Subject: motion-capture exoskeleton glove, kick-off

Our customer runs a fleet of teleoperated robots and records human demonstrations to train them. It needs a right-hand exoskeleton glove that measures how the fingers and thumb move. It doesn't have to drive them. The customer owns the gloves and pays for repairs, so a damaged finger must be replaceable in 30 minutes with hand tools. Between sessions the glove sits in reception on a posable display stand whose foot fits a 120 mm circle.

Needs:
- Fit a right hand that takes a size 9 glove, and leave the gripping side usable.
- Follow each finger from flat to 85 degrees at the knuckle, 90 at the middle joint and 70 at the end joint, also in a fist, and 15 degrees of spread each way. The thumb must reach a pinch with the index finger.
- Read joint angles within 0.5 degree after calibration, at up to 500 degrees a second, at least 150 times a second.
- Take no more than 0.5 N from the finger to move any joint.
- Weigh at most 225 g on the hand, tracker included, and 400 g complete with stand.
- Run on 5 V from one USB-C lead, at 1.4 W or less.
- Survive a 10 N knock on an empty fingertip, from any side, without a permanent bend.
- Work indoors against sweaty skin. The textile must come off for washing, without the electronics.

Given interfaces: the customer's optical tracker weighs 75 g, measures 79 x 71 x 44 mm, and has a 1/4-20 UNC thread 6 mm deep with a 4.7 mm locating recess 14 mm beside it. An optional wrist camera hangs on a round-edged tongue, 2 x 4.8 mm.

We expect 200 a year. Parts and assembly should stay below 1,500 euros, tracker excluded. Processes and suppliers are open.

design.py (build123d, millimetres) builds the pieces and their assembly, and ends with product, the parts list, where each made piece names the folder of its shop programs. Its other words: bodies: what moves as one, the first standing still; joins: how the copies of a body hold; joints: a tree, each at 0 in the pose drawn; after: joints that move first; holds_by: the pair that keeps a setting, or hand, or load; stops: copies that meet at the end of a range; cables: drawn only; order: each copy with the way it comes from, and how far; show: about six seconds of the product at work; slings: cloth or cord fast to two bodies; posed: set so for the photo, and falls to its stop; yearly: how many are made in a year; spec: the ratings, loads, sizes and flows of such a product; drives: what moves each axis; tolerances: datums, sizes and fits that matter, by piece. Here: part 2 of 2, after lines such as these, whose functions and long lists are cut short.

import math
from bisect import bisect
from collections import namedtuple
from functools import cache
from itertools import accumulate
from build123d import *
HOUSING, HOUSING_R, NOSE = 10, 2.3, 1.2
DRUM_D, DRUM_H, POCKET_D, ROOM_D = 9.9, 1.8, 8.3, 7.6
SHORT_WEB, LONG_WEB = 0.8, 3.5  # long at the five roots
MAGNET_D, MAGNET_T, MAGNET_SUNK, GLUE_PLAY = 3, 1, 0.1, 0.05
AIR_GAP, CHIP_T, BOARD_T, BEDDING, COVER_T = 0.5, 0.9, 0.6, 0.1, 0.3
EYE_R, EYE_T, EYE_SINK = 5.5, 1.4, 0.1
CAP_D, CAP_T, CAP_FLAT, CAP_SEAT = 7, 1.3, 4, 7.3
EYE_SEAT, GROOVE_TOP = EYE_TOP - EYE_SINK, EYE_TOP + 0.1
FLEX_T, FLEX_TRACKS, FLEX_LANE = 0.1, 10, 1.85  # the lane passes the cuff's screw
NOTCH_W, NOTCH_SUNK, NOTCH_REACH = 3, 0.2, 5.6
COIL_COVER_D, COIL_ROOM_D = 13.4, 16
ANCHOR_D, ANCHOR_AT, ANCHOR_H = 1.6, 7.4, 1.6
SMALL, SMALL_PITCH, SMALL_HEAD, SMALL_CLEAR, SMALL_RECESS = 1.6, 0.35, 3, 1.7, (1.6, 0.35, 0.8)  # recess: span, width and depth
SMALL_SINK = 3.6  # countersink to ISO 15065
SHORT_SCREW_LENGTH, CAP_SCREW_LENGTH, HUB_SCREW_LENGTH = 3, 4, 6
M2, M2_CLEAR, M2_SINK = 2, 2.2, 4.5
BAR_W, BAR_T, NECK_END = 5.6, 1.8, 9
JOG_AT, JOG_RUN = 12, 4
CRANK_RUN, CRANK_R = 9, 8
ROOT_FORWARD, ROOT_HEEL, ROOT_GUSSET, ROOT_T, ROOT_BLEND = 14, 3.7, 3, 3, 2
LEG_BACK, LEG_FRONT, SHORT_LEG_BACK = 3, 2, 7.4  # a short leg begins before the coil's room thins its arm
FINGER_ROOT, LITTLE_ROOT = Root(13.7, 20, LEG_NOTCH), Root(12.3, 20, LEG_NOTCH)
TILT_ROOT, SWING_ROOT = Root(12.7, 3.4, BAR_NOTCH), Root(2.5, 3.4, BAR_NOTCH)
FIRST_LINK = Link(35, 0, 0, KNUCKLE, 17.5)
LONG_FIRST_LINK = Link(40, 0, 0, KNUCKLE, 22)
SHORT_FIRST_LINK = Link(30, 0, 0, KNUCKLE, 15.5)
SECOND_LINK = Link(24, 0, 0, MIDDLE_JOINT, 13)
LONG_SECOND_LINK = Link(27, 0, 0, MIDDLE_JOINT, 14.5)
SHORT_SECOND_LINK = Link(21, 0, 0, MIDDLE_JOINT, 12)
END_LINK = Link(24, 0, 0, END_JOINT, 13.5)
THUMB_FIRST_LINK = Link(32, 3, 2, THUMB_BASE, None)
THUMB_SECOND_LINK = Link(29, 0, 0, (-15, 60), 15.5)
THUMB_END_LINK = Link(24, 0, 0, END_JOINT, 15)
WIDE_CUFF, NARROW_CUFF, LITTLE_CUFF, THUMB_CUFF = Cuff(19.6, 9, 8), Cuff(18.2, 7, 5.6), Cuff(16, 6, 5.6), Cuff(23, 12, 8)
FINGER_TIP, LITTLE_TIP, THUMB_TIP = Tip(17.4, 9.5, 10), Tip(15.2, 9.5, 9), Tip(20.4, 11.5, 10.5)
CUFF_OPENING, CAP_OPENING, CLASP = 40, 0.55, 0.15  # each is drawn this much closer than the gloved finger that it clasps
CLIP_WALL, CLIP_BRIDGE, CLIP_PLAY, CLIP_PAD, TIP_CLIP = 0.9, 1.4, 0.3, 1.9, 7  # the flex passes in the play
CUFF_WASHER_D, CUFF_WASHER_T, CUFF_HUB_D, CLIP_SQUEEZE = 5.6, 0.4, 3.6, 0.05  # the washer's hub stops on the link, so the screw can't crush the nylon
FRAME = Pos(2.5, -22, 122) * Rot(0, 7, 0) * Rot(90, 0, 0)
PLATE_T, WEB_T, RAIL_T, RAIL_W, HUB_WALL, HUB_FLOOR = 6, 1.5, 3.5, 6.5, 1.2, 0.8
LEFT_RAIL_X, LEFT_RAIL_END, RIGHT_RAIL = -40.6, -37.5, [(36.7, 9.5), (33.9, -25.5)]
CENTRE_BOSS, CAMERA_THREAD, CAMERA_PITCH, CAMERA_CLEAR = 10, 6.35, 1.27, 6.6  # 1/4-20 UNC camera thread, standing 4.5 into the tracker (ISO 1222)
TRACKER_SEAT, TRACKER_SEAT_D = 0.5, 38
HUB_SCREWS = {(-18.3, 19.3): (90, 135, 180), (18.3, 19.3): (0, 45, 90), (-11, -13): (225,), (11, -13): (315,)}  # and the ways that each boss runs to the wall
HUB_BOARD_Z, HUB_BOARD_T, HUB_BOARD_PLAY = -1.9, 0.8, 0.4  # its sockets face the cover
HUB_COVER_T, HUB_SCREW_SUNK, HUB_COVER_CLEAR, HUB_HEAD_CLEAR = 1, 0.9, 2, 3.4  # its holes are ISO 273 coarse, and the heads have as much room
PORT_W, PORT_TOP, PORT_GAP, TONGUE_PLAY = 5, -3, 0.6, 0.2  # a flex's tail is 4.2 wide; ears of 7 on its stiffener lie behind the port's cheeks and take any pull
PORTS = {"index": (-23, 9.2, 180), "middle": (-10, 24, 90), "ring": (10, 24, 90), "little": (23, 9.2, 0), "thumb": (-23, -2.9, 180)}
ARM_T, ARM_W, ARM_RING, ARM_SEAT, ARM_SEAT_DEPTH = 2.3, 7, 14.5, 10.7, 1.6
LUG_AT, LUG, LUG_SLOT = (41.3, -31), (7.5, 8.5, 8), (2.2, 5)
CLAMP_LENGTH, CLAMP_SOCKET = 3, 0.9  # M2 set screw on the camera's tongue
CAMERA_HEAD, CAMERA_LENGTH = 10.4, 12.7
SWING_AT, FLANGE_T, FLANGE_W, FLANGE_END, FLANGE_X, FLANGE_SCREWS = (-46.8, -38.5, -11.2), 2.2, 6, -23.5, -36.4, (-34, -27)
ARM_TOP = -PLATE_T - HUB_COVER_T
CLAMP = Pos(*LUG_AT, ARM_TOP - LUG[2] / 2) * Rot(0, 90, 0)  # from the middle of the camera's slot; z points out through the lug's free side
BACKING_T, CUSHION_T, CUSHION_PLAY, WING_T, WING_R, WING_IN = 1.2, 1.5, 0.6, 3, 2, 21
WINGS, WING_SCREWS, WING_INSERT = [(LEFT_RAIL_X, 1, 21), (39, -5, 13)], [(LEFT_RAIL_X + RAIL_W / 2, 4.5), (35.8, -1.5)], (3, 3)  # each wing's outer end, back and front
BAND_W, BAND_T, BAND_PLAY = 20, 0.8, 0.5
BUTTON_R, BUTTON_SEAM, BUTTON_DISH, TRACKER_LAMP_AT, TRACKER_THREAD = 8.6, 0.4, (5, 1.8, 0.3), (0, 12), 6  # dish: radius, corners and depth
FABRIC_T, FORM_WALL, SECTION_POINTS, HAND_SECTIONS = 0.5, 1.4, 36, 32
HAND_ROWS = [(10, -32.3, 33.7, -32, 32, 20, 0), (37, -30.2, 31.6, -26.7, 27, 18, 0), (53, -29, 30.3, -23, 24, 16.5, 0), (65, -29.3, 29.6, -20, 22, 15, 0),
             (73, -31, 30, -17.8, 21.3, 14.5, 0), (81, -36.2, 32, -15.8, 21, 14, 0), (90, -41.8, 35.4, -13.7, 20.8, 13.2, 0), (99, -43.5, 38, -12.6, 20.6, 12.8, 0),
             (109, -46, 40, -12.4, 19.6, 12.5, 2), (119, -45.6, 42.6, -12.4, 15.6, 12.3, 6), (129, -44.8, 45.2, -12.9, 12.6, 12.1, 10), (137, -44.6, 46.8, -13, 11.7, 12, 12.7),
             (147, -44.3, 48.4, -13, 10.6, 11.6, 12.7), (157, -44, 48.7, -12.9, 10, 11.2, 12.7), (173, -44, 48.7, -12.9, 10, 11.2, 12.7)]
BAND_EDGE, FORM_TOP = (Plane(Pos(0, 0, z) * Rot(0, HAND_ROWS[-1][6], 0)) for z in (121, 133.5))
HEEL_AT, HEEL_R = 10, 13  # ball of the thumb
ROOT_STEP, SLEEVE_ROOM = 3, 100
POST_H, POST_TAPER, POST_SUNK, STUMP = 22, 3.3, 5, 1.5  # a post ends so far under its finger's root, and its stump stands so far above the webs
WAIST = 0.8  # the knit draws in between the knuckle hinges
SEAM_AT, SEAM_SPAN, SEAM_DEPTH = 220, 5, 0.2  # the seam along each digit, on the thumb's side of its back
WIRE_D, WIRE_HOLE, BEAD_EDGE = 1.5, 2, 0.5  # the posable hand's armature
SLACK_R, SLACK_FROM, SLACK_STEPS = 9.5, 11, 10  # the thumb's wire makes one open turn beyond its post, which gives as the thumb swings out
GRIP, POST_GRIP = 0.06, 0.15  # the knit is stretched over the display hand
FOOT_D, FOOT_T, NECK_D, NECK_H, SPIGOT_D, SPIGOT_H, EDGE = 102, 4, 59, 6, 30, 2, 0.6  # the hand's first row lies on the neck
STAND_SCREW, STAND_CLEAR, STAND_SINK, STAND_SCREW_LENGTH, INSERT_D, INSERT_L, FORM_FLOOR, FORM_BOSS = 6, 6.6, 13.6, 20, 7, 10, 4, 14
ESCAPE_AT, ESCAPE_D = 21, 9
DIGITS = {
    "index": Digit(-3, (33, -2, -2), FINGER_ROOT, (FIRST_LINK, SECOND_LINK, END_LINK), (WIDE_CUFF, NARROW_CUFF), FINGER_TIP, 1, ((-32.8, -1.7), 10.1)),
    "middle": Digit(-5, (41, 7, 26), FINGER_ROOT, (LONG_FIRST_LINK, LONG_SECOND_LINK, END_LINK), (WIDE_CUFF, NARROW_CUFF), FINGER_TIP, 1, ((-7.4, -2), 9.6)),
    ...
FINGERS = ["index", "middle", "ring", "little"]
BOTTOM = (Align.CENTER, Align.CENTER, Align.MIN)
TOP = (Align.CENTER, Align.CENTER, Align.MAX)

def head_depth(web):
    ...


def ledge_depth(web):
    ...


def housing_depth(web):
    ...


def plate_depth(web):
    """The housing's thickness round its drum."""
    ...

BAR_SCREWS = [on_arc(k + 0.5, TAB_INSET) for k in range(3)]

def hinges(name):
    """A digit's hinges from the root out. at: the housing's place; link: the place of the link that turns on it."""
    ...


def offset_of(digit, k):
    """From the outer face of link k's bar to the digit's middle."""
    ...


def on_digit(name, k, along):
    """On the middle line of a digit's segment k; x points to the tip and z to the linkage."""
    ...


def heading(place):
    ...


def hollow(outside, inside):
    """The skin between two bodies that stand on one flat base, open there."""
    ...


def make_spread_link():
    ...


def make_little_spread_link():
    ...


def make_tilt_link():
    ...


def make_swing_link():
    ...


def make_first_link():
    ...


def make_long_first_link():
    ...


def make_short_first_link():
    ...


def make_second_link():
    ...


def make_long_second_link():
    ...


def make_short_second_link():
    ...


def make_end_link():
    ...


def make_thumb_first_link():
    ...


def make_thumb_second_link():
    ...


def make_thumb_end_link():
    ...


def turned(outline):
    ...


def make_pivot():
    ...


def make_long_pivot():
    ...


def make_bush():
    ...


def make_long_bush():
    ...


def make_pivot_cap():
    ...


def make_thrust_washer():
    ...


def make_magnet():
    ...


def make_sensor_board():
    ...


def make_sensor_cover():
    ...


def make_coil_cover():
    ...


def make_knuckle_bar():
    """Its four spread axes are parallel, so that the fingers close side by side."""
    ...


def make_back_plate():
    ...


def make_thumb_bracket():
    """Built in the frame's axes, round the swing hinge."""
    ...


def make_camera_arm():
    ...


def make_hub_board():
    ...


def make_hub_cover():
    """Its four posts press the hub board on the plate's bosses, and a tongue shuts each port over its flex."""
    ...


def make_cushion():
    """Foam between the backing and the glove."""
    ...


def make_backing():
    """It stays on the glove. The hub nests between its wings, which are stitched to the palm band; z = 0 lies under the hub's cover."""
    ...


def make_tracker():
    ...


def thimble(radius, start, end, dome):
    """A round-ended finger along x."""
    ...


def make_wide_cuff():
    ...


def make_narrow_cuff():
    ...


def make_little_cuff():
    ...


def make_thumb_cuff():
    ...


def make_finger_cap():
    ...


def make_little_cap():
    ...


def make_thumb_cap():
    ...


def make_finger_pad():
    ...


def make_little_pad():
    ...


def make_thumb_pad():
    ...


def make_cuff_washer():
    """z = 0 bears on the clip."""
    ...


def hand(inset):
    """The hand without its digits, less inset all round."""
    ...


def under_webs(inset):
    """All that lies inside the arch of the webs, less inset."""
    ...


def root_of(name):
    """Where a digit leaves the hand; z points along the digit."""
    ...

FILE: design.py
def glove_body(inset):
    blank, arch = hand(inset), under_webs(inset)
    with BuildPart() as solid:
        add(blank)
        add(arch, mode=Mode.INTERSECT)
        with Locations(root_of("thumb")):
            Sphere(HEEL_R - inset)
    return solid.part


def make_glove_hand():
    skin, fingers = hollow(glove_body(0), glove_body(FABRIC_T)), [cut_frame(name) * digit_body(name, 0) for name in FINGERS]
    with BuildPart() as glove:
        add(skin)
        add(fingers, mode=Mode.SUBTRACT)
        with Locations(root_of("thumb")):
            Cylinder(DIGITS["thumb"].root[1], 2 * HEEL_R, align=BOTTOM, mode=Mode.SUBTRACT)
    return glove.part


def make_palm_band():
    """Woven elastic inside the knit, from the thumb's web to the little finger's side; z = 0 is its lower edge."""
    skin = BAND_EDGE.location.inverse() * hollow(hand(FABRIC_T), hand(FABRIC_T + BAND_T))
    with BuildPart() as band:
        add(skin)
        split(bisect_by=Plane.XY)
        split(bisect_by=Plane.XY.offset(BAND_W), keep=Keep.BOTTOM)
    return band.part


def stations(name, inset):
    """Round sections of a gloved digit from root to tip: centre, direction, radius."""
    digit = DIGITS[name]
    (first, second, last), tip, root_r = digit.links, digit.tip, digit.root[1]
    root, rows = Plane(root_of(name)), []

    def along(k, at, radius):
        place = on_digit(name, k, at)
        rows.append((place.position, heading(place), radius - inset))

    def knuckle(k, radius):
        before, after = heading(on_digit(name, k - 1, 0)), heading(on_digit(name, k, 0))
        rows.append((on_digit(name, k, 0).position + (after - before) * 1.2, (before + after).normalized(), radius - inset))

    mid_r, tip_r = digit.cuffs[1].bore / 2 + CLASP, tip.bore / 2 + CLASP
    if name == "thumb":
        for at, radius in ((HEEL_AT - 5, root_r), (HEEL_AT + 1, root_r), (HEEL_AT + 7, root_r), (first.length - 7, root_r - 0.7)):
            along(0, at, radius)
        knuckle(1, root_r - 1.1)
    else:
        size = digit.cuffs[0]
        start, first_r = on_digit(name, 0, first.screw - size.width / 2), size.bore / 2 + CLASP
        rows += [(root.origin + root.z_dir * ROOT_STEP * k, root.z_dir, root_r - inset) for k in range(-2, 1)]
        span = (start.position - root.origin).length
        curve = Edge.make_bezier(root.origin, root.origin + root.z_dir * span * 0.35, start.position - heading(start) * span * 0.3, start.position)
        for t, waist in ((0.2, 0.35), (0.4, 0.9), (0.6, 1), (0.8, 0.5)):
            rows.append((curve.position_at(t), (root.z_dir * (1 - t) + heading(start) * t).normalized(), root_r + (first_r - root_r) * t - WAIST * waist - inset))
        for at in (-1, 0, 1):
            along(0, first.screw + at * size.width / 2, first_r)
        along(0, first.length - 6, (first_r + mid_r) / 2)
        knuckle(1, mid_r)
    for at in (6.5, second.length / 2, second.length - 6.5):
        along(1, at, mid_r)
    knuckle(2, (mid_r + tip_r) / 2)
    along(2, 6.5, tip_r)
    along(2, (6.5 + last.length - tip.dome) / 2, tip_r)
    for angle in (0, 16, 32, 47, 61, 73, 83):
        along(2, last.length - tip.dome + (tip.dome - inset) * math.sin(math.radians(angle)), (tip_r - inset) * math.cos(math.radians(angle)) + inset)
    return rows


def cut_frame(name):
    """A digit's lengths are built round the middle of its first cuff, with z square to the cuts between them and x along its hinges."""
    digit, k = DIGITS[name], name == "thumb"
    cut = on_digit(name, k, digit.links[k].screw)
    return Location(Plane(cut.position, x_dir=Plane(cut).z_dir, z_dir=heading(cut) + heading(on_digit(name, 1, 0))))


def seamed(radius, plane):
    """A round section with the seam's crease in it."""
    at = lambda angle, sunk=0: plane.from_local_coords(Vector(radius - sunk, 0).rotate(Axis.Z, SEAM_AT + angle))
    return Wire([Edge.make_three_point_arc(at(SEAM_SPAN / 2), at(180), at(-SEAM_SPAN / 2)), Edge.make_line(at(-SEAM_SPAN / 2), at(0, SEAM_DEPTH)), Edge.make_line(at(0, SEAM_DEPTH), at(SEAM_SPAN / 2))])


@cache
def digit_body(name, inset):
    local, across = cut_frame(name).inverse(), Plane(cut_frame(name)).x_dir
    planes = [Plane(local * Plane(at, x_dir=across - way * across.dot(way), z_dir=way).location) for at, way, _ in stations(name, inset)]
    return Solid.make_loft([(Wire.make_circle if inset else seamed)(row[2], plane) for row, plane in zip(stations(name, inset), planes)])


def sleeve(name, k):
    """Length k of a digit, from the hand out; the last one closes over the tip. A finger's first length begins at the webs."""
    digit, local = DIGITS[name], cut_frame(name).inverse()
    skin, palm = hollow(digit_body(name, 0), digit_body(name, FABRIC_T)), local * under_webs(FABRIC_T)
    cuts = [(local * root_of(name)).position.Z, 0] if name == "thumb" else [-SLEEVE_ROOM, 0, (local * on_digit(name, 1, digit.links[1].screw)).position.Z]
    start, end = [*cuts, SLEEVE_ROOM][k:k + 2]
    with BuildPart() as part:
        add(skin)
        with Locations((0, 0, start)):
            Box(SLEEVE_ROOM, 2 * SLEEVE_ROOM, end - start, align=BOTTOM, mode=Mode.INTERSECT)
        if k == 0 and name != "thumb":
            add(palm, mode=Mode.SUBTRACT)
    return part.part


def make_index_root_sleeve():
    return sleeve("index", 0)


def make_index_mid_sleeve():
    return sleeve("index", 1)


def make_index_tip_sleeve():
    return sleeve("index", 2)


def make_middle_root_sleeve():
    return sleeve("middle", 0)


def make_middle_mid_sleeve():
    return sleeve("middle", 1)


def make_middle_tip_sleeve():
    return sleeve("middle", 2)


def make_ring_root_sleeve():
    return sleeve("ring", 0)


def make_ring_mid_sleeve():
    return sleeve("ring", 1)


def make_ring_tip_sleeve():
    return sleeve("ring", 2)


def make_little_root_sleeve():
    return sleeve("little", 0)


def make_little_mid_sleeve():
    return sleeve("little", 1)


def make_little_tip_sleeve():
    return sleeve("little", 2)


def make_thumb_root_sleeve():
    return sleeve("thumb", 0)


def make_thumb_tip_sleeve():
    return sleeve("thumb", 1)



HEM = HAND_ROWS[0][0]


def stepped(inset, wall):
    """The hand less inset, and less the palm band as well from that band's edge up to the display hand's top."""
    lower, upper = hand(inset).split(BAND_EDGE.offset(-wall - BAND_PLAY), Keep.BOTTOM), hand(inset + BAND_T).split(FORM_TOP.offset(-wall), Keep.BOTTOM)
    return lower + upper.split(BAND_EDGE.offset(-wall - 2 * BAND_PLAY))


def make_hand_form():
    """Hollow, with a post inside the root of each digit. A finger's post ends in a stump that follows the slope of the webs."""
    thumb, thumb_r = root_of("thumb"), DIGITS["thumb"].root[1]
    outside, inside = stepped(FABRIC_T - GRIP, 0), stepped(FABRIC_T + FORM_WALL, FORM_WALL)
    posts = [(root_of(name) * Pos(0, 0, -POST_SUNK), DIGITS[name].root[1] - FABRIC_T) for name in FINGERS]
    roots, arch = [cut_frame(name) * digit_body(name, FABRIC_T - POST_GRIP) for name in FINGERS], under_webs(-STUMP)
    with BuildPart() as stumps:
        add(roots)
        add(arch, mode=Mode.INTERSECT)
    with BuildPart() as room:
        add(inside)
        split(bisect_by=Plane.XY.offset(HEM + FORM_FLOOR))
        with Locations(thumb * Pos(0, 0, -FORM_WALL)):
            Cylinder(thumb_r + FABRIC_T + FORM_WALL, 4 * HEEL_AT, align=BOTTOM, mode=Mode.SUBTRACT)
        with Locations((0, 0, HEM)):
            Cylinder(FORM_BOSS / 2, SPIGOT_H + INSERT_L + 3, align=BOTTOM, mode=Mode.SUBTRACT)
    with BuildPart() as form:
        add(outside)
        with Locations(thumb):
            Cylinder(thumb_r + FABRIC_T, 4 * HEEL_AT, align=BOTTOM, mode=Mode.SUBTRACT)
        with Locations(thumb * Pos(0, 0, -1)):
            Sphere(thumb_r - FABRIC_T - 0.3)
            Cylinder(thumb_r - FABRIC_T + GRIP, HEEL_AT / 2, align=BOTTOM)
        for place, radius in posts:
            with Locations(place):
                Cone(radius - POST_TAPER, radius, POST_H, align=TOP)
        add(stumps.part)
        add(room.part, mode=Mode.SUBTRACT)
        for place, radius in posts:
            with Locations(place):
                Cone(radius - POST_TAPER - 2 * FORM_WALL, radius - FORM_WALL, POST_H + FORM_WALL, align=TOP, mode=Mode.SUBTRACT)
                Cylinder(WIRE_HOLE / 2, POST_H, align=BOTTOM, mode=Mode.SUBTRACT)
        with Locations(thumb):
            Cylinder(WIRE_HOLE / 2, 2 * HEEL_R, mode=Mode.SUBTRACT)
        with Locations((0, 0, HEM)):
            Cylinder(SPIGOT_D / 2 + 0.2, SPIGOT_H + 0.2, align=BOTTOM, mode=Mode.SUBTRACT)
            Cylinder(INSERT_D / 2, SPIGOT_H + INSERT_L + 3, align=BOTTOM, mode=Mode.SUBTRACT)
            with PolarLocations(ESCAPE_AT, 4):
                Cylinder(ESCAPE_D / 2, FORM_FLOOR, align=BOTTOM, mode=Mode.SUBTRACT)
    return form.part


def bead(size):
    """A phalanx of the display hand, along z, bored for the armature wire."""
    radius, half = size.bore / 2 + CLASP - FABRIC_T + GRIP, size.width / 2
    return turned([(WIRE_HOLE / 2, -half), (radius - BEAD_EDGE, -half), (radius, BEAD_EDGE - half), (radius, half - BEAD_EDGE), (radius - BEAD_EDGE, half), (WIRE_HOLE / 2, half)])


def tip_bead(tip, link):
    """Along x, from the same origin as its cap."""
    start = tip.start - link.screw
    blank = thimble(tip.bore / 2 + CLASP - FABRIC_T + GRIP, start, link.length - link.screw - FABRIC_T - 0.1, tip.dome - FABRIC_T)
    with BuildPart() as part:
        add(blank)
        with Locations((start, 0)):
            Cylinder(WIRE_HOLE / 2, tip.dome, rotation=(0, 90, 0), mode=Mode.SUBTRACT)
    return part.part


def make_wide_phalanx():
    return bead(WIDE_CUFF)


def make_narrow_phalanx():
    return bead(NARROW_CUFF)


def make_little_phalanx():
    return bead(LITTLE_CUFF)


def make_thumb_phalanx():
    return bead(THUMB_CUFF)


def make_tip_phalanx():
    return tip_bead(FINGER_TIP, END_LINK)


def make_little_tip_phalanx():
    return tip_bead(LITTLE_TIP, END_LINK)


def make_thumb_tip_phalanx():
    return tip_bead(THUMB_TIP, THUMB_END_LINK)


def stand_outline(d, height):
    """Half section of a disc's rim and top spigot."""
    return [(d / 2 - EDGE, 0), (d / 2, EDGE), (d / 2, height - EDGE), (d / 2 - EDGE, height), ((SPIGOT_D - 0.1) / 2, height), ((SPIGOT_D - 0.1) / 2, height + SPIGOT_H - EDGE),
            ((SPIGOT_D - 0.1) / 2 - EDGE, height + SPIGOT_H), (STAND_CLEAR / 2, height + SPIGOT_H)]


SINK_DEPTH = 0.5
FOOT_OUTLINE = [(STAND_CLEAR / 2, SINK_DEPTH + (STAND_SINK - STAND_CLEAR) / 2), (STAND_SINK / 2, SINK_DEPTH), (STAND_SINK / 2, 0), *stand_outline(FOOT_D, FOOT_T)]
NECK_OUTLINE = [(STAND_CLEAR / 2, SPIGOT_H + 0.2), (SPIGOT_D / 2, SPIGOT_H + 0.2), (SPIGOT_D / 2, 0), *stand_outline(NECK_D, NECK_H)]


def make_foot():
    return turned(FOOT_OUTLINE)


def make_neck():
    return turned(NECK_OUTLINE)


# ---- Standard parts ----

def flat_blank(d, head, length):
    return turned([(0, -length), (d * 0.4, -length), (d / 2, d * 0.1 - length), (d / 2, (d - head) / 2), (head / 2, 0), (0, 0)])


def flat_screw(d, head, length, socket):
    blank = flat_blank(d, head, length)
    with BuildPart() as screw:
        add(blank)
        with BuildSketch():
            RegularPolygon(socket / 2, 6, major_radius=False)
        extrude(amount=-d * 0.4, mode=Mode.SUBTRACT)
    return screw.part


def make_small_screw(length=CAP_SCREW_LENGTH):
    blank, (span, width, depth) = flat_blank(SMALL, SMALL_SINK, length), SMALL_RECESS
    with BuildPart() as screw:
        add(blank)
        Cylinder(SMALL_HEAD / 2, length, align=TOP, mode=Mode.INTERSECT)
        for plane in (Plane.XZ, Plane.YZ):
            with BuildSketch(plane):
                Polygon((span / 2, 0), (-span / 2, 0), (-span / 4, -depth), (span / 4, -depth), align=None)
            extrude(amount=width / 2, both=True, mode=Mode.SUBTRACT)
    return screw.part


def make_frame_screw(length=5):
    return flat_screw(M2, 4.48, length, 1.3)


def make_stand_screw():
    return flat_screw(STAND_SCREW, 13.44, STAND_SCREW_LENGTH, 4)


def make_bar_screw():
    blank = turned([(0, -5), (0.76, -5), (1, -4.76), (1, 0), (2, 0), (2, 0.72), (1.7, 1.25), (1.2, 1.6), (0, 1.6)])
    with BuildPart() as screw:
        add(blank)
        with Locations((0, 0, 1.6)), PolarLocations(0, 2, angular_range=180):
            Box(2, 0.45, 0.9, align=TOP, mode=Mode.SUBTRACT)
    return screw.part


def make_camera_screw():
    with BuildPart() as screw:
        Cylinder(CAMERA_HEAD / 2, ARM_SEAT_DEPTH, align=BOTTOM)
        Cylinder(CAMERA_THREAD / 2, CAMERA_LENGTH, align=TOP)
        with BuildSketch(Plane.XY.offset(ARM_SEAT_DEPTH)):
            RegularPolygon(1.5, 6, major_radius=False)
        extrude(amount=-2.5, mode=Mode.SUBTRACT)
    return screw.part


def make_clamp_screw():
    with BuildPart() as screw:
        Cylinder(M2 / 2, CLAMP_LENGTH, align=TOP)
        with BuildSketch():
            RegularPolygon(CLAMP_SOCKET / 2, 6, major_radius=False)
        extrude(amount=-1, mode=Mode.SUBTRACT)
    return screw.part


def make_insert(thread_d=STAND_SCREW, d=INSERT_D, length=INSERT_L):
    return turned([(thread_d / 2, -length), (d / 2, -length), (d / 2, 0), (thread_d / 2, 0)])


# ---- Putting it together: each copy's place, body, joins and step ----

PLACES, BODIES, JOINS, SLINGS, CABLES, STOPS = {}, {"frame": []}, [], [], [], []
UPSIDE_DOWN = Rot(180, 0, 0)
LINK_NAMES = {FIRST_LINK: "First link", LONG_FIRST_LINK: "Long first link", SHORT_FIRST_LINK: "Short first link", SECOND_LINK: "Second link", LONG_SECOND_LINK: "Long second link",
              SHORT_SECOND_LINK: "Short second link", END_LINK: "End link", THUMB_FIRST_LINK: "Thumb first link", THUMB_SECOND_LINK: "Thumb second link", THUMB_END_LINK: "Thumb end link"}
HOLD_NAMES = {WIDE_CUFF: ("Wide cuff", "Wide phalanx"), NARROW_CUFF: ("Narrow cuff", "Narrow phalanx"), LITTLE_CUFF: ("Little cuff", "Little phalanx"), THUMB_CUFF: ("Thumb cuff", "Thumb phalanx"),
              FINGER_TIP: ("Finger cap", "Tip phalanx"), LITTLE_TIP: ("Little cap", "Little tip phalanx"), THUMB_TIP: ("Thumb cap", "Thumb tip phalanx")}
PAD_NAMES = {FINGER_TIP: "Finger pad", LITTLE_TIP: "Little pad", THUMB_TIP: "Thumb pad"}
ROOT_NAMES = {FINGER_ROOT: ["Spread link"], LITTLE_ROOT: ["Little spread link"], TILT_ROOT: ["Swing link", "Tilt link"]}


def fit(piece, body, place):
    PLACES.setdefault(piece, []).append(place)
    copy = f"{piece}-{len(PLACES[piece])}"
    BODIES.setdefault(body, []).append(copy)
    return copy


def xyz(vector):
    return [round(v, 4) for v in vector]


def point(place, *at):
    return xyz((place * Pos(*at)).position)


def put(copies, place=Location(), way=1, travel=15):
    """A step of assembly along the z axis of a place."""
    return {"put": copies if isinstance(copies, list) else [copies], "from": xyz(Plane(place).z_dir * way), "travel": travel}


def fit_hinge(hinge, parent, child, comes=None):
    """Bush, pivot, washer, the link, its cap and screw, then magnet, sensor board and cover of one hinge. Returns the steps."""
    at, web, seat = hinge.at, hinge.web, hinge.link * Pos(0, 0, EYE_SEAT)
    long = web == LONG_WEB
    liner, pin = fit("Long bush" if long else "Bush", hinge.on, at), fit("Long pivot" if long else "Pivot", hinge.name, hinge.link)
    steps = [put(liner, at, -1, 9), put(pin, at, -1, 10), put(fit("Thrust washer", hinge.on, at), at), comes or put(child, at)]
    steps += [put(fit("Pivot cap", hinge.name, seat), at), put(fit("Small screw" if long else "Pivot screw", hinge.name, seat * Pos(0, 0, CAP_T)), at)]
    magnet = fit("Magnet", hinge.name, hinge.link * Pos(0, 0, MAGNET_SUNK - head_depth(web)))
    board = fit("Sensor board", hinge.on, at * Pos(0, 0, -ledge_depth(web) - BOARD_T) * Rot(0, 0, hinge.notch))
    film = fit("Sensor cover" if hinge.name.endswith("end") else "Coil cover", hinge.on, at * Pos(0, 0, -housing_depth(web) - COVER_T))
    JOINS.extend([[liner, parent, "press"], [magnet, pin, "glue"], [board, parent, "glue"], [film, parent, "glue"]])  # board in silicone and cover on transfer tape, so both lift out
    STOPS.extend({"joint": hinge.name, "at": end - hinge.pose, "between": [child, parent]} for end in hinge.turns)
    return steps + [put(copy, at, -1, 6) for copy in (magnet, board, film)]


def fit_chain(name):
    """A digit's links with their cuffs and cap, built aside. Returns its root link, its steps, and the copies that hold the digit."""
    digit, (root, *rest) = DIGITS[name], hinges(name)
    pieces = ROOT_NAMES[digit.leg] + [LINK_NAMES[link] for link in digit.links]
    links = [fit(piece, hinge.name, hinge.link) for piece, hinge in zip(pieces, hinges(name))]
    steps, holds = [{"put": [links[0]]}], {}
    for hinge, parent, child in zip(rest, links, links[1:]):
        steps += fit_hinge(hinge, parent, child)
    for k, size in enumerate((*digit.cuffs, digit.tip)):
        if size:
            place, body = on_digit(name, k, digit.links[k].screw), rest[k - 3].name
            holds[k] = fit(HOLD_NAMES[size][0], body, place)
            clip = place * Pos(0, 0, offset_of(digit, k) + CLIP_WALL)
            steps += [put(holds[k], place * Rot(-90, 0, 0), digit.side, 25), put(fit("Cuff washer", body, clip), place), put(fit("Cuff screw", body, clip * Pos(0, 0, CUFF_WASHER_T)), place)]
    pad = fit(PAD_NAMES[digit.tip], body, place)
    JOINS.append([pad, holds[2], "glue"])  # polyurethane adhesive
    steps.append(put(pad, place * Rot(90, 0, 0), digit.side, 10))
    return links[0], steps, holds


def fit_sleeves(name, holds):
    """A digit of the glove and the display hand's phalanges inside it. Each length of knit is fast to the segments at its two ends."""
    digit, chain, steps = DIGITS[name], hinges(name), []
    titles = ["root", "tip"] if name == "thumb" else ["root", "mid", "tip"]
    before_body, before_core = "frame", FORM
    for title, (k, hold) in zip(titles, holds.items()):
        body, size = chain[k - 3].name, (*digit.cuffs, digit.tip)[k]
        place = on_digit(name, k, digit.links[k].screw)
        cloth = fit(f"{name.capitalize()} {title} sleeve", chain[-4 + (name == "thumb")].name if title == "root" else before_body, cut_frame(name))
        core = fit(HOLD_NAMES[size][1], body, place if k == 2 else place * Rot(0, 90, 0))
        SLINGS.append([cloth, before_body, body])
        JOINS.append([hold, cloth, "sew"])
        JOINS.extend([cloth, gripped, "press"] for gripped in (before_core, core))  # the knit is stretched over the display hand's phalanges
        steps += [{"put": [cloth], "along": before_core}, {"put": [core], "along": cloth}]
        before_body, before_core = body, core
    return steps


def in_notch(hinge):
    """The flex's way from its ring on a sensor board out through the notch."""
    place, roof = hinge.at * Rot(0, 0, hinge.notch), NOTCH_SUNK - plate_depth(hinge.web) - FLEX_T
    return [point(place, radius, 0, z) for radius, z in ((ROOM_D / 2 - 0.5, FLEX_T - ledge_depth(hinge.web)), (POCKET_D / 2, (roof - ledge_depth(hinge.web)) / 2), (DRUM_D / 2 + 0.5, roof))]


def coil(hinge, way, end, turns):
    """The flex round a drum, from beside the notch to an angle on the link that turns. Its length is the same all through the hinge's range."""
    start, inner, outer = hinge.notch + way * COIL_BONDED, DRUM_D / 2 + FLEX_T, ANCHOR_AT - ANCHOR_D / 2 - FLEX_T
    wrap = 360 * turns + way * (end + hinge.way * hinge.pose - start) % 360
    mean = COIL_MEAN * (1 + way * hinge.way * (sum(hinge.turns) / 2 - hinge.pose) / wrap)
    power, count = (outer - inner) / (mean - inner) - 1, round(wrap / COIL_STEP)
    return [point(hinge.at * Rot(0, 0, start + way * wrap * k / count), inner + (outer - inner) * (k / count) ** power, 0, coil_level(hinge.web)) for k in range(count + 1)]


def coil_level(web):
    return -plate_depth(web) - DRUM_H / 2


def along_bar(link, side):
    """In a side link's axes: round its post, down on the bar's finger side, and along the palm side's lane under the cuff."""
    flat, lane, low = -BAR_T - FLEX_T, -side * FLEX_LANE, -side * link.drop
    rows = [point(Pos(ANCHOR_AT, 0) * Rot(0, 0, side * turn), -ANCHOR_D / 2 - FLEX_T, 0, coil_level(SHORT_WEB)) for turn in (45, 90)]
    rows += [(NECK_END, lane, flat - FLEX_T), (JOG_AT - 1, lane, flat)]
    if link.jog:
        rows += [(JOG_AT + JOG_RUN, low / 2 + lane / 2, flat - link.jog), (JOG_AT + CRANK_RUN, low, flat - link.jog)]
    else:
        rows.append((link.screw + SMALL / 2, lane, flat))
    return [*rows, (link.length - NOTCH_REACH - 0.5, low, flat - link.jog)]


def to_housing(root, side):
    """In a root link's axes: from its coil to the housing that it carries."""
    inner, back = root.reach - housing_depth(SHORT_WEB) - FLEX_T, root.reach - plate_depth(SHORT_WEB) - FLEX_T
    if root.down > HOUSING:  # to the leg, and down its finger side
        level, step = coil_level(LONG_WEB), COIL_ROOM_D / 2 - root.down
        rows = [(EYE_R, (ANCHOR_AT + inner) / 2 - 0.5, level), (ROOT_FORWARD - LEG_BACK - 1, inner, level), (ROOT_FORWARD - 1, inner, level - 1.5), (ROOT_FORWARD, inner, step),
                (ROOT_FORWARD, inner + 0.6, step - 0.5), (ROOT_FORWARD, back, step - 1.2)]
    elif root == SWING_ROOT:  # over the end of the housing's nose
        rows = [(ANCHOR_AT, back + 0.8, coil_level(LONG_WEB)), (ANCHOR_AT + 0.2, back - 0.1, -root.down - 1), (ANCHOR_AT + 0.9, back - 0.1, -root.down - 0.3)]
    else:
        rows = [(EYE_R / 2 + 1, (ANCHOR_AT + back) / 2 - 0.5, coil_level(SHORT_WEB)), (ANCHOR_AT, back, -root.down)]
    return [(x, -side * y, z) for x, y, z in rows]


def thumb_slack():
    """The armature wire's open turn, from the thumb's post to its first phalanx."""
    run = THUMB_FIRST_LINK.length - HEEL_AT - SLACK_FROM + THUMB_SECOND_LINK.screw - THUMB_CUFF.width / 2 - WIRE_D
    shares = [k / SLACK_STEPS for k in range(1, SLACK_STEPS + 1)]
    return [point(root_of("thumb") * Rot(0, 0, 360 * t), SLACK_R * math.sin(math.pi * t), 0, SLACK_FROM + run * t) for t in shares]

def fit_cables(name):
    """The digit's flex, from the hub and board to board, and the display hand's armature wire."""
    digit, chain = DIGITS[name], hinges(name)
    x, y, turn = PORTS[name]
    port = FRAME * Pos(x, y, PORT_TOP - PORT_GAP / 2) * Rot(0, 0, turn)
    runs = [[["frame", at] for at in (point(port, -FLEX_IN_HUB, 0, 0), point(port, 0, 0, 0), *[point(FRAME, *at) for at in HUB_WAYS[name]], *in_notch(chain[0])[::-1])]]
    roots = [(SWING_ROOT, 1), (TILT_ROOT, -1)] if name == "thumb" else [(digit.leg, 1)]
    ways = [to_housing(*root) for root in roots] + [along_bar(link, digit.side) for link in digit.links[:2]]
    for hinge, beyond, way in zip(chain, chain[1:], ways):
        wound = coil(hinge, *ROOT_COILS.get(hinge.name.split()[1], (hinge.way, 0, COIL_TURNS)))
        fixed, moving = [*in_notch(hinge), *wound[:len(wound) // 2]], [*wound[len(wound) // 2:], *[point(hinge.link, *at) for at in way], *in_notch(beyond)[::-1]]
        runs.append([[hinge.on, at] for at in fixed] + [[hinge.name, at] for at in moving])
    CABLES.extend({"d": FLEX_T, "cores": FLEX_TRACKS, "finish": "black plastic", "through": run} for run in runs)
    wire = [["frame", point(root_of(name), 0, 0, along)] for along in (-POST_SUNK, SLACK_FROM if name == "thumb" else 2 * STUMP)]
    if name == "thumb":
        wire += [[chain[-3].name, at] for at in thumb_slack()]
    for k, size in enumerate(digit.cuffs):
        if size:
            wire += [[chain[k - 3].name, point(on_digit(name, k, digit.links[k].screw), end * size.width / 2, 0, 0)] for end in (-1, 1)]
    wire += [[chain[-1].name, point(on_digit(name, 2, digit.tip.start), along, 0, 0)] for along in (-1, digit.tip.dome / 2 - 1)]
    CABLES.append({"d": WIRE_D, "finish": "aluminium", "through": wire})


# A bending hinge's coil has about 2.4 turns and is 88 long. Over the whole range it stays between radius 5 and 7, and its copper is strained by 0.03 %
COIL_TURNS, COIL_MEAN, COIL_BONDED, COIL_STEP, FLEX_IN_HUB = 2, 5.65, 30, 15, 5
ROOT_COILS = {"spread": (1, -90, 1), "swing": (1, -45, 1), "tilt": (-1, 90, 1)}  # the way it is wound, where it leaves for the next housing, and its whole turns
ON_WEB = WEB_T - PLATE_T + FLEX_T  # from its port each flex is taped to the plate
HUB_WAYS = {"index": [(-27, 11, ON_WEB), (-29.5, 19, ON_WEB), (-31.5, 27.1, ON_WEB)], "middle": [(-11.5, 27, ON_WEB)], "ring": [(9.4, 25.5, ON_WEB)],
            "little": [(26.5, 11, ON_WEB), (28, 17, ON_WEB), (29.3, 19.3, ON_WEB)], "thumb": [(-27, -5, -5), (-29.5, -13, -6.3), (-31, -24, -6.3), (-32.5, -30.5, -8.6), (-37, -33.5, -11.5), (-40, -34, -13.5)]}

PLATE, BAR, BRACKET, ARM = fit("Back plate", "frame", FRAME), fit("Knuckle bar", "frame", FRAME), fit("Thumb bracket", "frame", FRAME * Pos(*SWING_AT)), fit("Camera arm", "frame", FRAME)
GLOVE, FORM = fit("Glove hand", "frame", Location()), fit("Hand form", "frame", Location())
HUB_COVER, BACKING = (fit(piece, "frame", FRAME * Pos(0, 0, ARM_TOP)) for piece in ("Hub cover", "Backing"))
CUSHION, BAND = fit("Cushion", "frame", FRAME * Pos(0, 0, ARM_TOP - BACKING_T - CUSHION_T)), fit("Palm band", "frame", BAND_EDGE.location)
INSERT = fit("Insert", "frame", Pos(0, 0, HEM + SPIGOT_H + 0.2) * UPSIDE_DOWN)
WING_INSERTS = [fit("Wing insert", "frame", FRAME * Pos(x, y, -PLATE_T)) for x, y in WING_SCREWS]
JOINS += [
    [CUSHION, BACKING, "glue"],
    *[[piece, GLOVE, "sew"] for piece in (BACKING, CUSHION, BAND)],
    [GLOVE, FORM, "press"],  # the knit is only stretched over the display hand
    [INSERT, FORM, "press"], *[[insert, BACKING, "press"] for insert in WING_INSERTS],  # knurled and melted in
]


def from_below(piece, x, y, z):
    return put(fit(piece, "frame", FRAME * Pos(x, y, z) * UPSIDE_DOWN), FRAME, -1)


CHAINS, DRESSING = {}, []
for digit_name in DIGITS:
    root_copy, chain_steps, held = fit_chain(digit_name)
    root_hinge = hinges(digit_name)[0]
    root_steps = fit_hinge(root_hinge, BRACKET if digit_name == "thumb" else BAR, root_copy, put(f"@{digit_name}", root_hinge.at, 1, 100))
    CHAINS[digit_name] = [{"group": digit_name, "steps": chain_steps}, *root_steps]
    DRESSING += fit_sleeves(digit_name, held)
    fit_cables(digit_name)

EXOSKELETON = [
    {"put": [BAR]},
    *[step for name in reversed(FINGERS) for step in CHAINS[name]],
    put(PLATE, FRAME, -1),
    *[from_below("Bar screw", screw.position.X, screw.position.Y, -PLATE_T) for screw in BAR_SCREWS],
    {"group": "thumb root", "steps": [{"put": [BRACKET]}, *CHAINS["thumb"]]},
    put("@thumb root", FRAME, -1, 30),
    *[from_below("Bracket screw", FLANGE_X, y, -PLATE_T - FLANGE_T) for y in FLANGE_SCREWS],
    put(fit("Hub board", "frame", FRAME * Pos(0, 0, HUB_BOARD_Z) * Rot(0, 180, 0)), FRAME, -1),  # the five flexes are locked in their sockets from this side
    put(HUB_COVER, FRAME, -1),
    *[from_below("Hub screw", x, y, ARM_TOP + HUB_SCREW_SUNK) for x, y in HUB_SCREWS],
    put(ARM, FRAME, -1),
    from_below("Arm screw", *RIGHT_RAIL[1], ARM_TOP - ARM_T),
    put(fit("Clamp screw", "frame", FRAME * CLAMP * Pos(0, 0, LUG_SLOT[0] / 2 + CLAMP_LENGTH)), FRAME * CLAMP),  # its end is level with the slot's wall until a camera comes
    put(fit("Tracker", "frame", FRAME * Pos(0, 0, TRACKER_SEAT)), FRAME),
    from_below("Camera screw", 0, 0, ARM_TOP - ARM_T + ARM_SEAT_DEPTH),
    {"group": "pad", "steps": [{"put": [BACKING]}, put(WING_INSERTS, FRAME), put(CUSHION, FRAME, -1)]},
    put("@pad", FRAME, -1),
    put([fit("Arm screw", "frame", FRAME * Pos(x, y, RAIL_T - PLATE_T)) for x, y in WING_SCREWS], FRAME, travel=50),
]
ORDER = [
    {"put": [FORM]},
    put(INSERT, way=-1),
    put(fit("Neck", "frame", Pos(0, 0, FOOT_T)), way=-1),
    put(fit("Foot", "frame", Location()), way=-1),
    put(fit("Stand screw", "frame", Pos(0, 0, SINK_DEPTH + 0.08) * UPSIDE_DOWN), way=-1, travel=35),
    {"put": [BAND], "along": FORM},
    {"put": [GLOVE], "along": FORM},
    {"group": "exoskeleton", "steps": EXOSKELETON},
    {"put": ["@exoskeleton"], "path": [[-12, -6, -1], [-2, -120, 0]]},
    *DRESSING,
]


def copies(piece, shape):
    return [place * shape for place in PLACES[piece]]


if __name__ == "__main__":
    assembly = Compound(children=[
        *copies("Back plate", make_back_plate()),  # Back plate
        *copies("Knuckle bar", make_knuckle_bar()),  # Knuckle bar
        *copies("Thumb bracket", make_thumb_bracket()),  # Thumb bracket
        *copies("Camera arm", make_camera_arm()),  # Camera arm
        *copies("Spread link", make_spread_link()),  # Spread link
        *copies("Little spread link", make_little_spread_link()),  # Little spread link
        *copies("First link", make_first_link()),  # First link
        *copies("Long first link", make_long_first_link()),  # Long first link
        *copies("Short first link", make_short_first_link()),  # Short first link
        *copies("Second link", make_second_link()),  # Second link
        *copies("Long second link", make_long_second_link()),  # Long second link
        *copies("Short second link", make_short_second_link()),  # Short second link
        *copies("End link", make_end_link()),  # End link
        *copies("Swing link", make_swing_link()),  # Swing link
        *copies("Tilt link", make_tilt_link()),  # Tilt link
        *copies("Thumb first link", make_thumb_first_link()),  # Thumb first link
        *copies("Thumb second link", make_thumb_second_link()),  # Thumb second link
        *copies("Thumb end link", make_thumb_end_link()),  # Thumb end link
        *copies("Pivot", make_pivot()),  # Pivot
        *copies("Long pivot", make_long_pivot()),  # Long pivot
        *copies("Pivot cap", make_pivot_cap()),  # Pivot cap
        *copies("Bush", make_bush()),  # Bush
        *copies("Long bush", make_long_bush()),  # Long bush
        *copies("Thrust washer", make_thrust_washer()),  # Thrust washer
        *copies("Magnet", make_magnet()),  # Magnet
        *copies("Sensor board", make_sensor_board()),  # Sensor board
        *copies("Sensor cover", make_sensor_cover()),  # Sensor cover
        *copies("Coil cover", make_coil_cover()),  # Coil cover
        *copies("Hub board", make_hub_board()),  # Hub board
        *copies("Hub cover", make_hub_cover()),  # Hub cover
        *copies("Backing", make_backing()),  # Backing
        *copies("Palm band", make_palm_band()),  # Palm band
        *copies("Cushion", make_cushion()),  # Cushion
        *copies("Tracker", make_tracker()),  # Tracker
        *copies("Wide cuff", make_wide_cuff()),  # Wide cuff
        *copies("Narrow cuff", make_narrow_cuff()),  # Narrow cuff
        *copies("Little cuff", make_little_cuff()),  # Little cuff
        *copies("Thumb cuff", make_thumb_cuff()),  # Thumb cuff
        *copies("Finger cap", make_finger_cap()),  # Finger cap
        *copies("Little cap", make_little_cap()),  # Little cap
        *copies("Thumb cap", make_thumb_cap()),  # Thumb cap
        *copies("Finger pad", make_finger_pad()),  # Finger pad
        *copies("Little pad", make_little_pad()),  # Little pad
        *copies("Thumb pad", make_thumb_pad()),  # Thumb pad
        *copies("Cuff washer", make_cuff_washer()),  # Cuff washer
        *copies("Glove hand", make_glove_hand()),  # Glove hand
        *copies("Index root sleeve", make_index_root_sleeve()),  # Index root sleeve
        *copies("Index mid sleeve", make_index_mid_sleeve()),  # Index mid sleeve
        *copies("Index tip sleeve", make_index_tip_sleeve()),  # Index tip sleeve
        *copies("Middle root sleeve", make_middle_root_sleeve()),  # Middle root sleeve
        *copies("Middle mid sleeve", make_middle_mid_sleeve()),  # Middle mid sleeve
        *copies("Middle tip sleeve", make_middle_tip_sleeve()),  # Middle tip sleeve
        *copies("Ring root sleeve", make_ring_root_sleeve()),  # Ring root sleeve
        *copies("Ring mid sleeve", make_ring_mid_sleeve()),  # Ring mid sleeve
        *copies("Ring tip sleeve", make_ring_tip_sleeve()),  # Ring tip sleeve
        *copies("Little root sleeve", make_little_root_sleeve()),  # Little root sleeve
        *copies("Little mid sleeve", make_little_mid_sleeve()),  # Little mid sleeve
        *copies("Little tip sleeve", make_little_tip_sleeve()),  # Little tip sleeve
        *copies("Thumb root sleeve", make_thumb_root_sleeve()),  # Thumb root sleeve
        *copies("Thumb tip sleeve", make_thumb_tip_sleeve()),  # Thumb tip sleeve
        *copies("Hand form", make_hand_form()),  # Hand form
        *copies("Wide phalanx", make_wide_phalanx()),  # Wide phalanx
        *copies("Narrow phalanx", make_narrow_phalanx()),  # Narrow phalanx
        *copies("Little phalanx", make_little_phalanx()),  # Little phalanx
        *copies("Thumb phalanx", make_thumb_phalanx()),  # Thumb phalanx
        *copies("Tip phalanx", make_tip_phalanx()),  # Tip phalanx
        *copies("Little tip phalanx", make_little_tip_phalanx()),  # Little tip phalanx
        *copies("Thumb tip phalanx", make_thumb_tip_phalanx()),  # Thumb tip phalanx
        *copies("Neck", make_neck()),  # Neck
        *copies("Foot", make_foot()),  # Foot
        *copies("Insert", make_insert()),  # Insert
        *copies("Stand screw", make_stand_screw()),  # Stand screw
        *copies("Small screw", make_small_screw()),  # Small screw
        *copies("Hub screw", make_small_screw(HUB_SCREW_LENGTH)),  # Hub screw
        *copies("Pivot screw", make_small_screw(SHORT_SCREW_LENGTH)),  # Pivot screw
        *copies("Wing insert", make_insert(M2, *WING_INSERT)),  # Wing insert
        *copies("Cuff screw", make_small_screw(SHORT_SCREW_LENGTH)),  # Cuff screw
        *copies("Bar screw", make_bar_screw()),  # Bar screw
        *copies("Bracket screw", make_frame_screw()),  # Bracket screw
        *copies("Arm screw", make_frame_screw(6)),  # Arm screw
        *copies("Camera screw", make_camera_screw()),  # Camera screw
        *copies("Clamp screw", make_clamp_screw()),  # Clamp screw
    ])


def made(names, material, finish, **more):
    return {name: {"folder": name.lower().replace(" ", "_"), "material": material, "finish": finish, **more} for name in names}


def thread(male, d, pitch, start, end):
    return {"male": male, "d": d, "pitch": pitch, "from": list(start), "to": list(end)}


ALL_HINGES = [hinge for name in DIGITS for hinge in hinges(name)]
BENDS = ("base", "mid", "end")
HINGE_PIECES = [*(piece for piece in PLACES if piece.endswith("link")), "Knuckle bar", "Thumb bracket", "Pivot", "Long pivot", "Bush", "Long bush"]


def turned_to(angles):
    """Joint values for angles that are counted from each hinge's zero, which for the fingers is the flat hand."""
    return {hinge.name: angles[hinge.name] - hinge.pose for hinge in ALL_HINGES if hinge.name in angles}


def hand_pose(spreads, bends, thumb):
    angles = {f"{name} spread": turn for name, turn in zip(FINGERS, spreads)}
    angles |= {f"{name} {part}": turn for name, row in zip(FINGERS, bends) for part, turn in zip(BENDS, row)}
    return turned_to(angles | {hinge.name: turn for hinge, turn in zip(hinges("thumb"), thumb)})


def spread_apart(name):
    """A finger spreads widest when it is bent under its raised neighbours, and they have fanned away from it."""
    own = FINGERS.index(name)
    pose = hand_pose([*FANNED_IN[:own], 0, *FANNED_OUT[own:]], [(50 if k == own else -30, 0, 0) for k in range(4)], ())
    return {joint: turn for joint, turn in pose.items() if joint != f"{name} spread"}


FANNED, FANNED_IN, FANNED_OUT = hand_pose((-6, -3, 0, 3), (), ()), (-20, -19, -14), (11, 12, 20)
AFTER = {f"{name} spread": spread_apart(name) for name in FINGERS} | {f"{name} {part}": FANNED for name in FINGERS for part in BENDS}
AFTER |= {f"thumb {part}": {"thumb swing": -60} for part in ("tilt", *BENDS)}

NAVY, LINK_GREY, BLACK = "#1a2340", "#5a5d63", "#0d0d0f"


def small_screw(length):
    return {"bought": f"countersunk screw ISO 7046-1 M1.6 x {length}, A2, recess H0", "finish": "blackened steel", "material": "stainless steel 304",
            "threads": [thread(True, SMALL, SMALL_PITCH, (0, 0, (SMALL - SMALL_SINK) / 2), (0, 0, -length))]}


product = {
    "name": "Motion-capture exoskeleton glove on its display stand",
    "yearly": 200,
    "pieces": {
        **made(["Back plate"], "aluminium 7075-T6", f"{BLACK} anodised aluminium"),
        **made(["Camera arm"], "aluminium 6061-T6", f"{BLACK} anodised aluminium"),
        **made(["Knuckle bar", "Thumb bracket", "Spread link", "Little spread link", "Pivot cap", "Cuff washer"], "aluminium 7075-T6", "#17181a anodised aluminium"),
        **made([*LINK_NAMES.values(), "Swing link", "Tilt link"], "aluminium 7075-T6", f"{LINK_GREY} anodised aluminium"),
        **made(["Pivot", "Long pivot"], "stainless steel 303", "stainless steel"),
        **made(["Sensor board", "Hub board"], "FR4", "green plastic"),
        **made(["Sensor cover", "Coil cover"], "PET", f"{BLACK} plastic"),
        **made(["Hub cover", "Backing"], "PA12", f"{BLACK} plastic"),
        **made(["Hand form", *[core for _, core in HOLD_NAMES.values()]], "PA12", f"{NAVY} plastic"),
        **made([hold for hold, _ in HOLD_NAMES.values()], "PA12", "#20273d plastic", flexible=True),
        **made(PAD_NAMES.values(), "TPU", "#20273d rubber"),
        **made(["Cushion"], "foam", "black foam"),
        **made(["Palm band"], "fabric", "black fabric"),
        **{piece: {"bought": "stretch liner glove, nylon-elastane knit, size 9", "finish": f"{NAVY} fabric", "material": "fabric"} for piece in PLACES if piece.endswith(("Glove hand", "sleeve"))},
        **made(["Neck", "Foot", "Bush", "Long bush"], "acetal (POM)", f"{BLACK} plastic"),
        "Thrust washer": {"bought": "graphite-filled nylon thrust washer 5.1 x 9 x 0.2, in grades from 0.1 to 0.3 by 0.025", "finish": f"{BLACK} plastic", "material": "PA6"},
        "Magnet": {"bought": "MAGNET 3x1"},  # N35, magnetised across its diameter: about 80 mT at the sensor, which takes 40 to 100
        "Tracker": {"bought": "VIVE Tracker 3.0", "finish": f"{BLACK} plastic", "material": "PC-ABS", "grams": 75, "threads": [thread(False, CAMERA_THREAD, CAMERA_PITCH, (0, 0, 0), (0, 0, TRACKER_THREAD))]},
        "Camera screw": {"bought": "low-head camera screw 1/4-20 UNC x 1/2", "finish": "stainless steel", "material": "stainless steel 304", "threads": [thread(True, CAMERA_THREAD, CAMERA_PITCH, (0, 0, 0), (0, 0, -CAMERA_LENGTH))]},
        "Clamp screw": {"bought": "set screw ISO 4026 M2 x 3, A2", "finish": "stainless steel", "material": "stainless steel 304", "threads": [thread(True, M2, 0.4, (0, 0, 0), (0, 0, -CLAMP_LENGTH))]},
        "Small screw": small_screw(CAP_SCREW_LENGTH),
        "Hub screw": small_screw(HUB_SCREW_LENGTH),
        "Pivot screw": small_screw(SHORT_SCREW_LENGTH),
        "Cuff screw": small_screw(SHORT_SCREW_LENGTH),
        "Bar screw": {"bought": "ISO7045 M2x5"},
        "Bracket screw": {"bought": "ISO10642 M2x5"},
        "Arm screw": {"bought": "ISO10642 M2x6"},
        "Stand screw": {"bought": "ISO10642 M6x20"},
        "Insert": {"bought": "INSERT M6x10"},
        "Wing insert": {"bought": "INSERT M2x3"},
    },
    "bodies": BODIES,
    "joins": JOINS,
    # The wearer's hand moves every hinge; on the stand the display hand holds the pose
    "joints": [{"name": hinge.name, "type": "hinge", "on": hinge.on, "moves": hinge.name, "at": xyz(hinge.at.position), "axis": xyz(Plane(hinge.at).z_dir * hinge.way),
                "range": [end - hinge.pose for end in hinge.turns], "holds_by": "hand", "posed": True, **({"after": AFTER[hinge.name]} if hinge.name in AFTER else {})} for hinge in ALL_HINGES],
    "drives": [],  # it has no motor
    "stops": STOPS,
    "slings": SLINGS,
    # One rail: 5 V, 0.28 A from the USB-C socket, through a 0.5 A resettable fuse and static protection to a 3.3 V, 1 A regulator on the hub board.
    # 3.3 V feeds the STM32F072 (25 mA) and 21 MA732 angle sensors (12 mA each, filtered at 370 Hz). There are no motors, brakes or stop button; the tracker has its own cell.
    # Each digit has one single-layer polyimide flex with 18 um rolled copper in its middle: 3.3 V and ground 0.15 wide (0.06 A of 0.3 A; 0.16 V lost at the farthest sensor),
    # and clock, data in and out and a select line for each sensor, 0.05 wide and 0.05 apart. Its tail, stiffened to 0.2, is locked in a Hirose FH26 socket of 13 ways at the hub.
    # Index J2, middle J3, ring J4 and little J5 reach the spread, base, mid and end sensors; thumb J6 reaches swing, tilt, base, mid and end.
    # At each sensor an open ring of the flex is soldered to the board's six lands, on the bench, and varnished; it lies 1 mm clear of the pivot's head, with its coverlay toward it.
    # The boards are bedded in silicone, the flex is taped to the links, and each coil is bonded to its drum and its post, so no land takes a pull
    # The five aluminium wires carry no current: they are the display hand's armature, bonded into its posts and phalanges
    "cables": CABLES,
    # The cuffs and caps are stitched to the glove before they are hooked on their links, and the glove is drawn over the wired display hand whole; its lengths and phalanges are listed last
    "order": ORDER,
    "show": [
        {"move": hand_pose((-12, -4, 4, 14), [(0, 0, 0)] * 4, (-45, -68, -38, -5, -15)), "seconds": 1.2},  # open and spread
        {"move": hand_pose((0, 0, 0, 0), [(80, 90, 50)] * 4, (-17, -64, -31, 23, 50)), "seconds": 1.6},  # fist
        {"move": hand_pose((-5, -1, 2, 6), [(20, 15, 8)] * 4, (-30, -60, -10, 5, 5)), "seconds": 1.1},
        {"move": hand_pose((-3, -1, 1, 5), [(56, 52, 26), (20, 16, 8), (14, 10, 5), (10, 8, 4)], (-31, -51, 1, 19, 12)), "seconds": 1.2},  # pinch
        {"move": {hinge.name: 0 for hinge in ALL_HINGES}, "seconds": 1.2},
    ],
    # A hinge's web, flange and journal together stay within the washer's grades, and its eye stays longer than its key
    "tolerances": {piece: {"general": "ISO 2768-fH"} for piece in HINGE_PIECES},
    "spec": {"grams": 400, "volts": 5, "watts": 1.4},
}
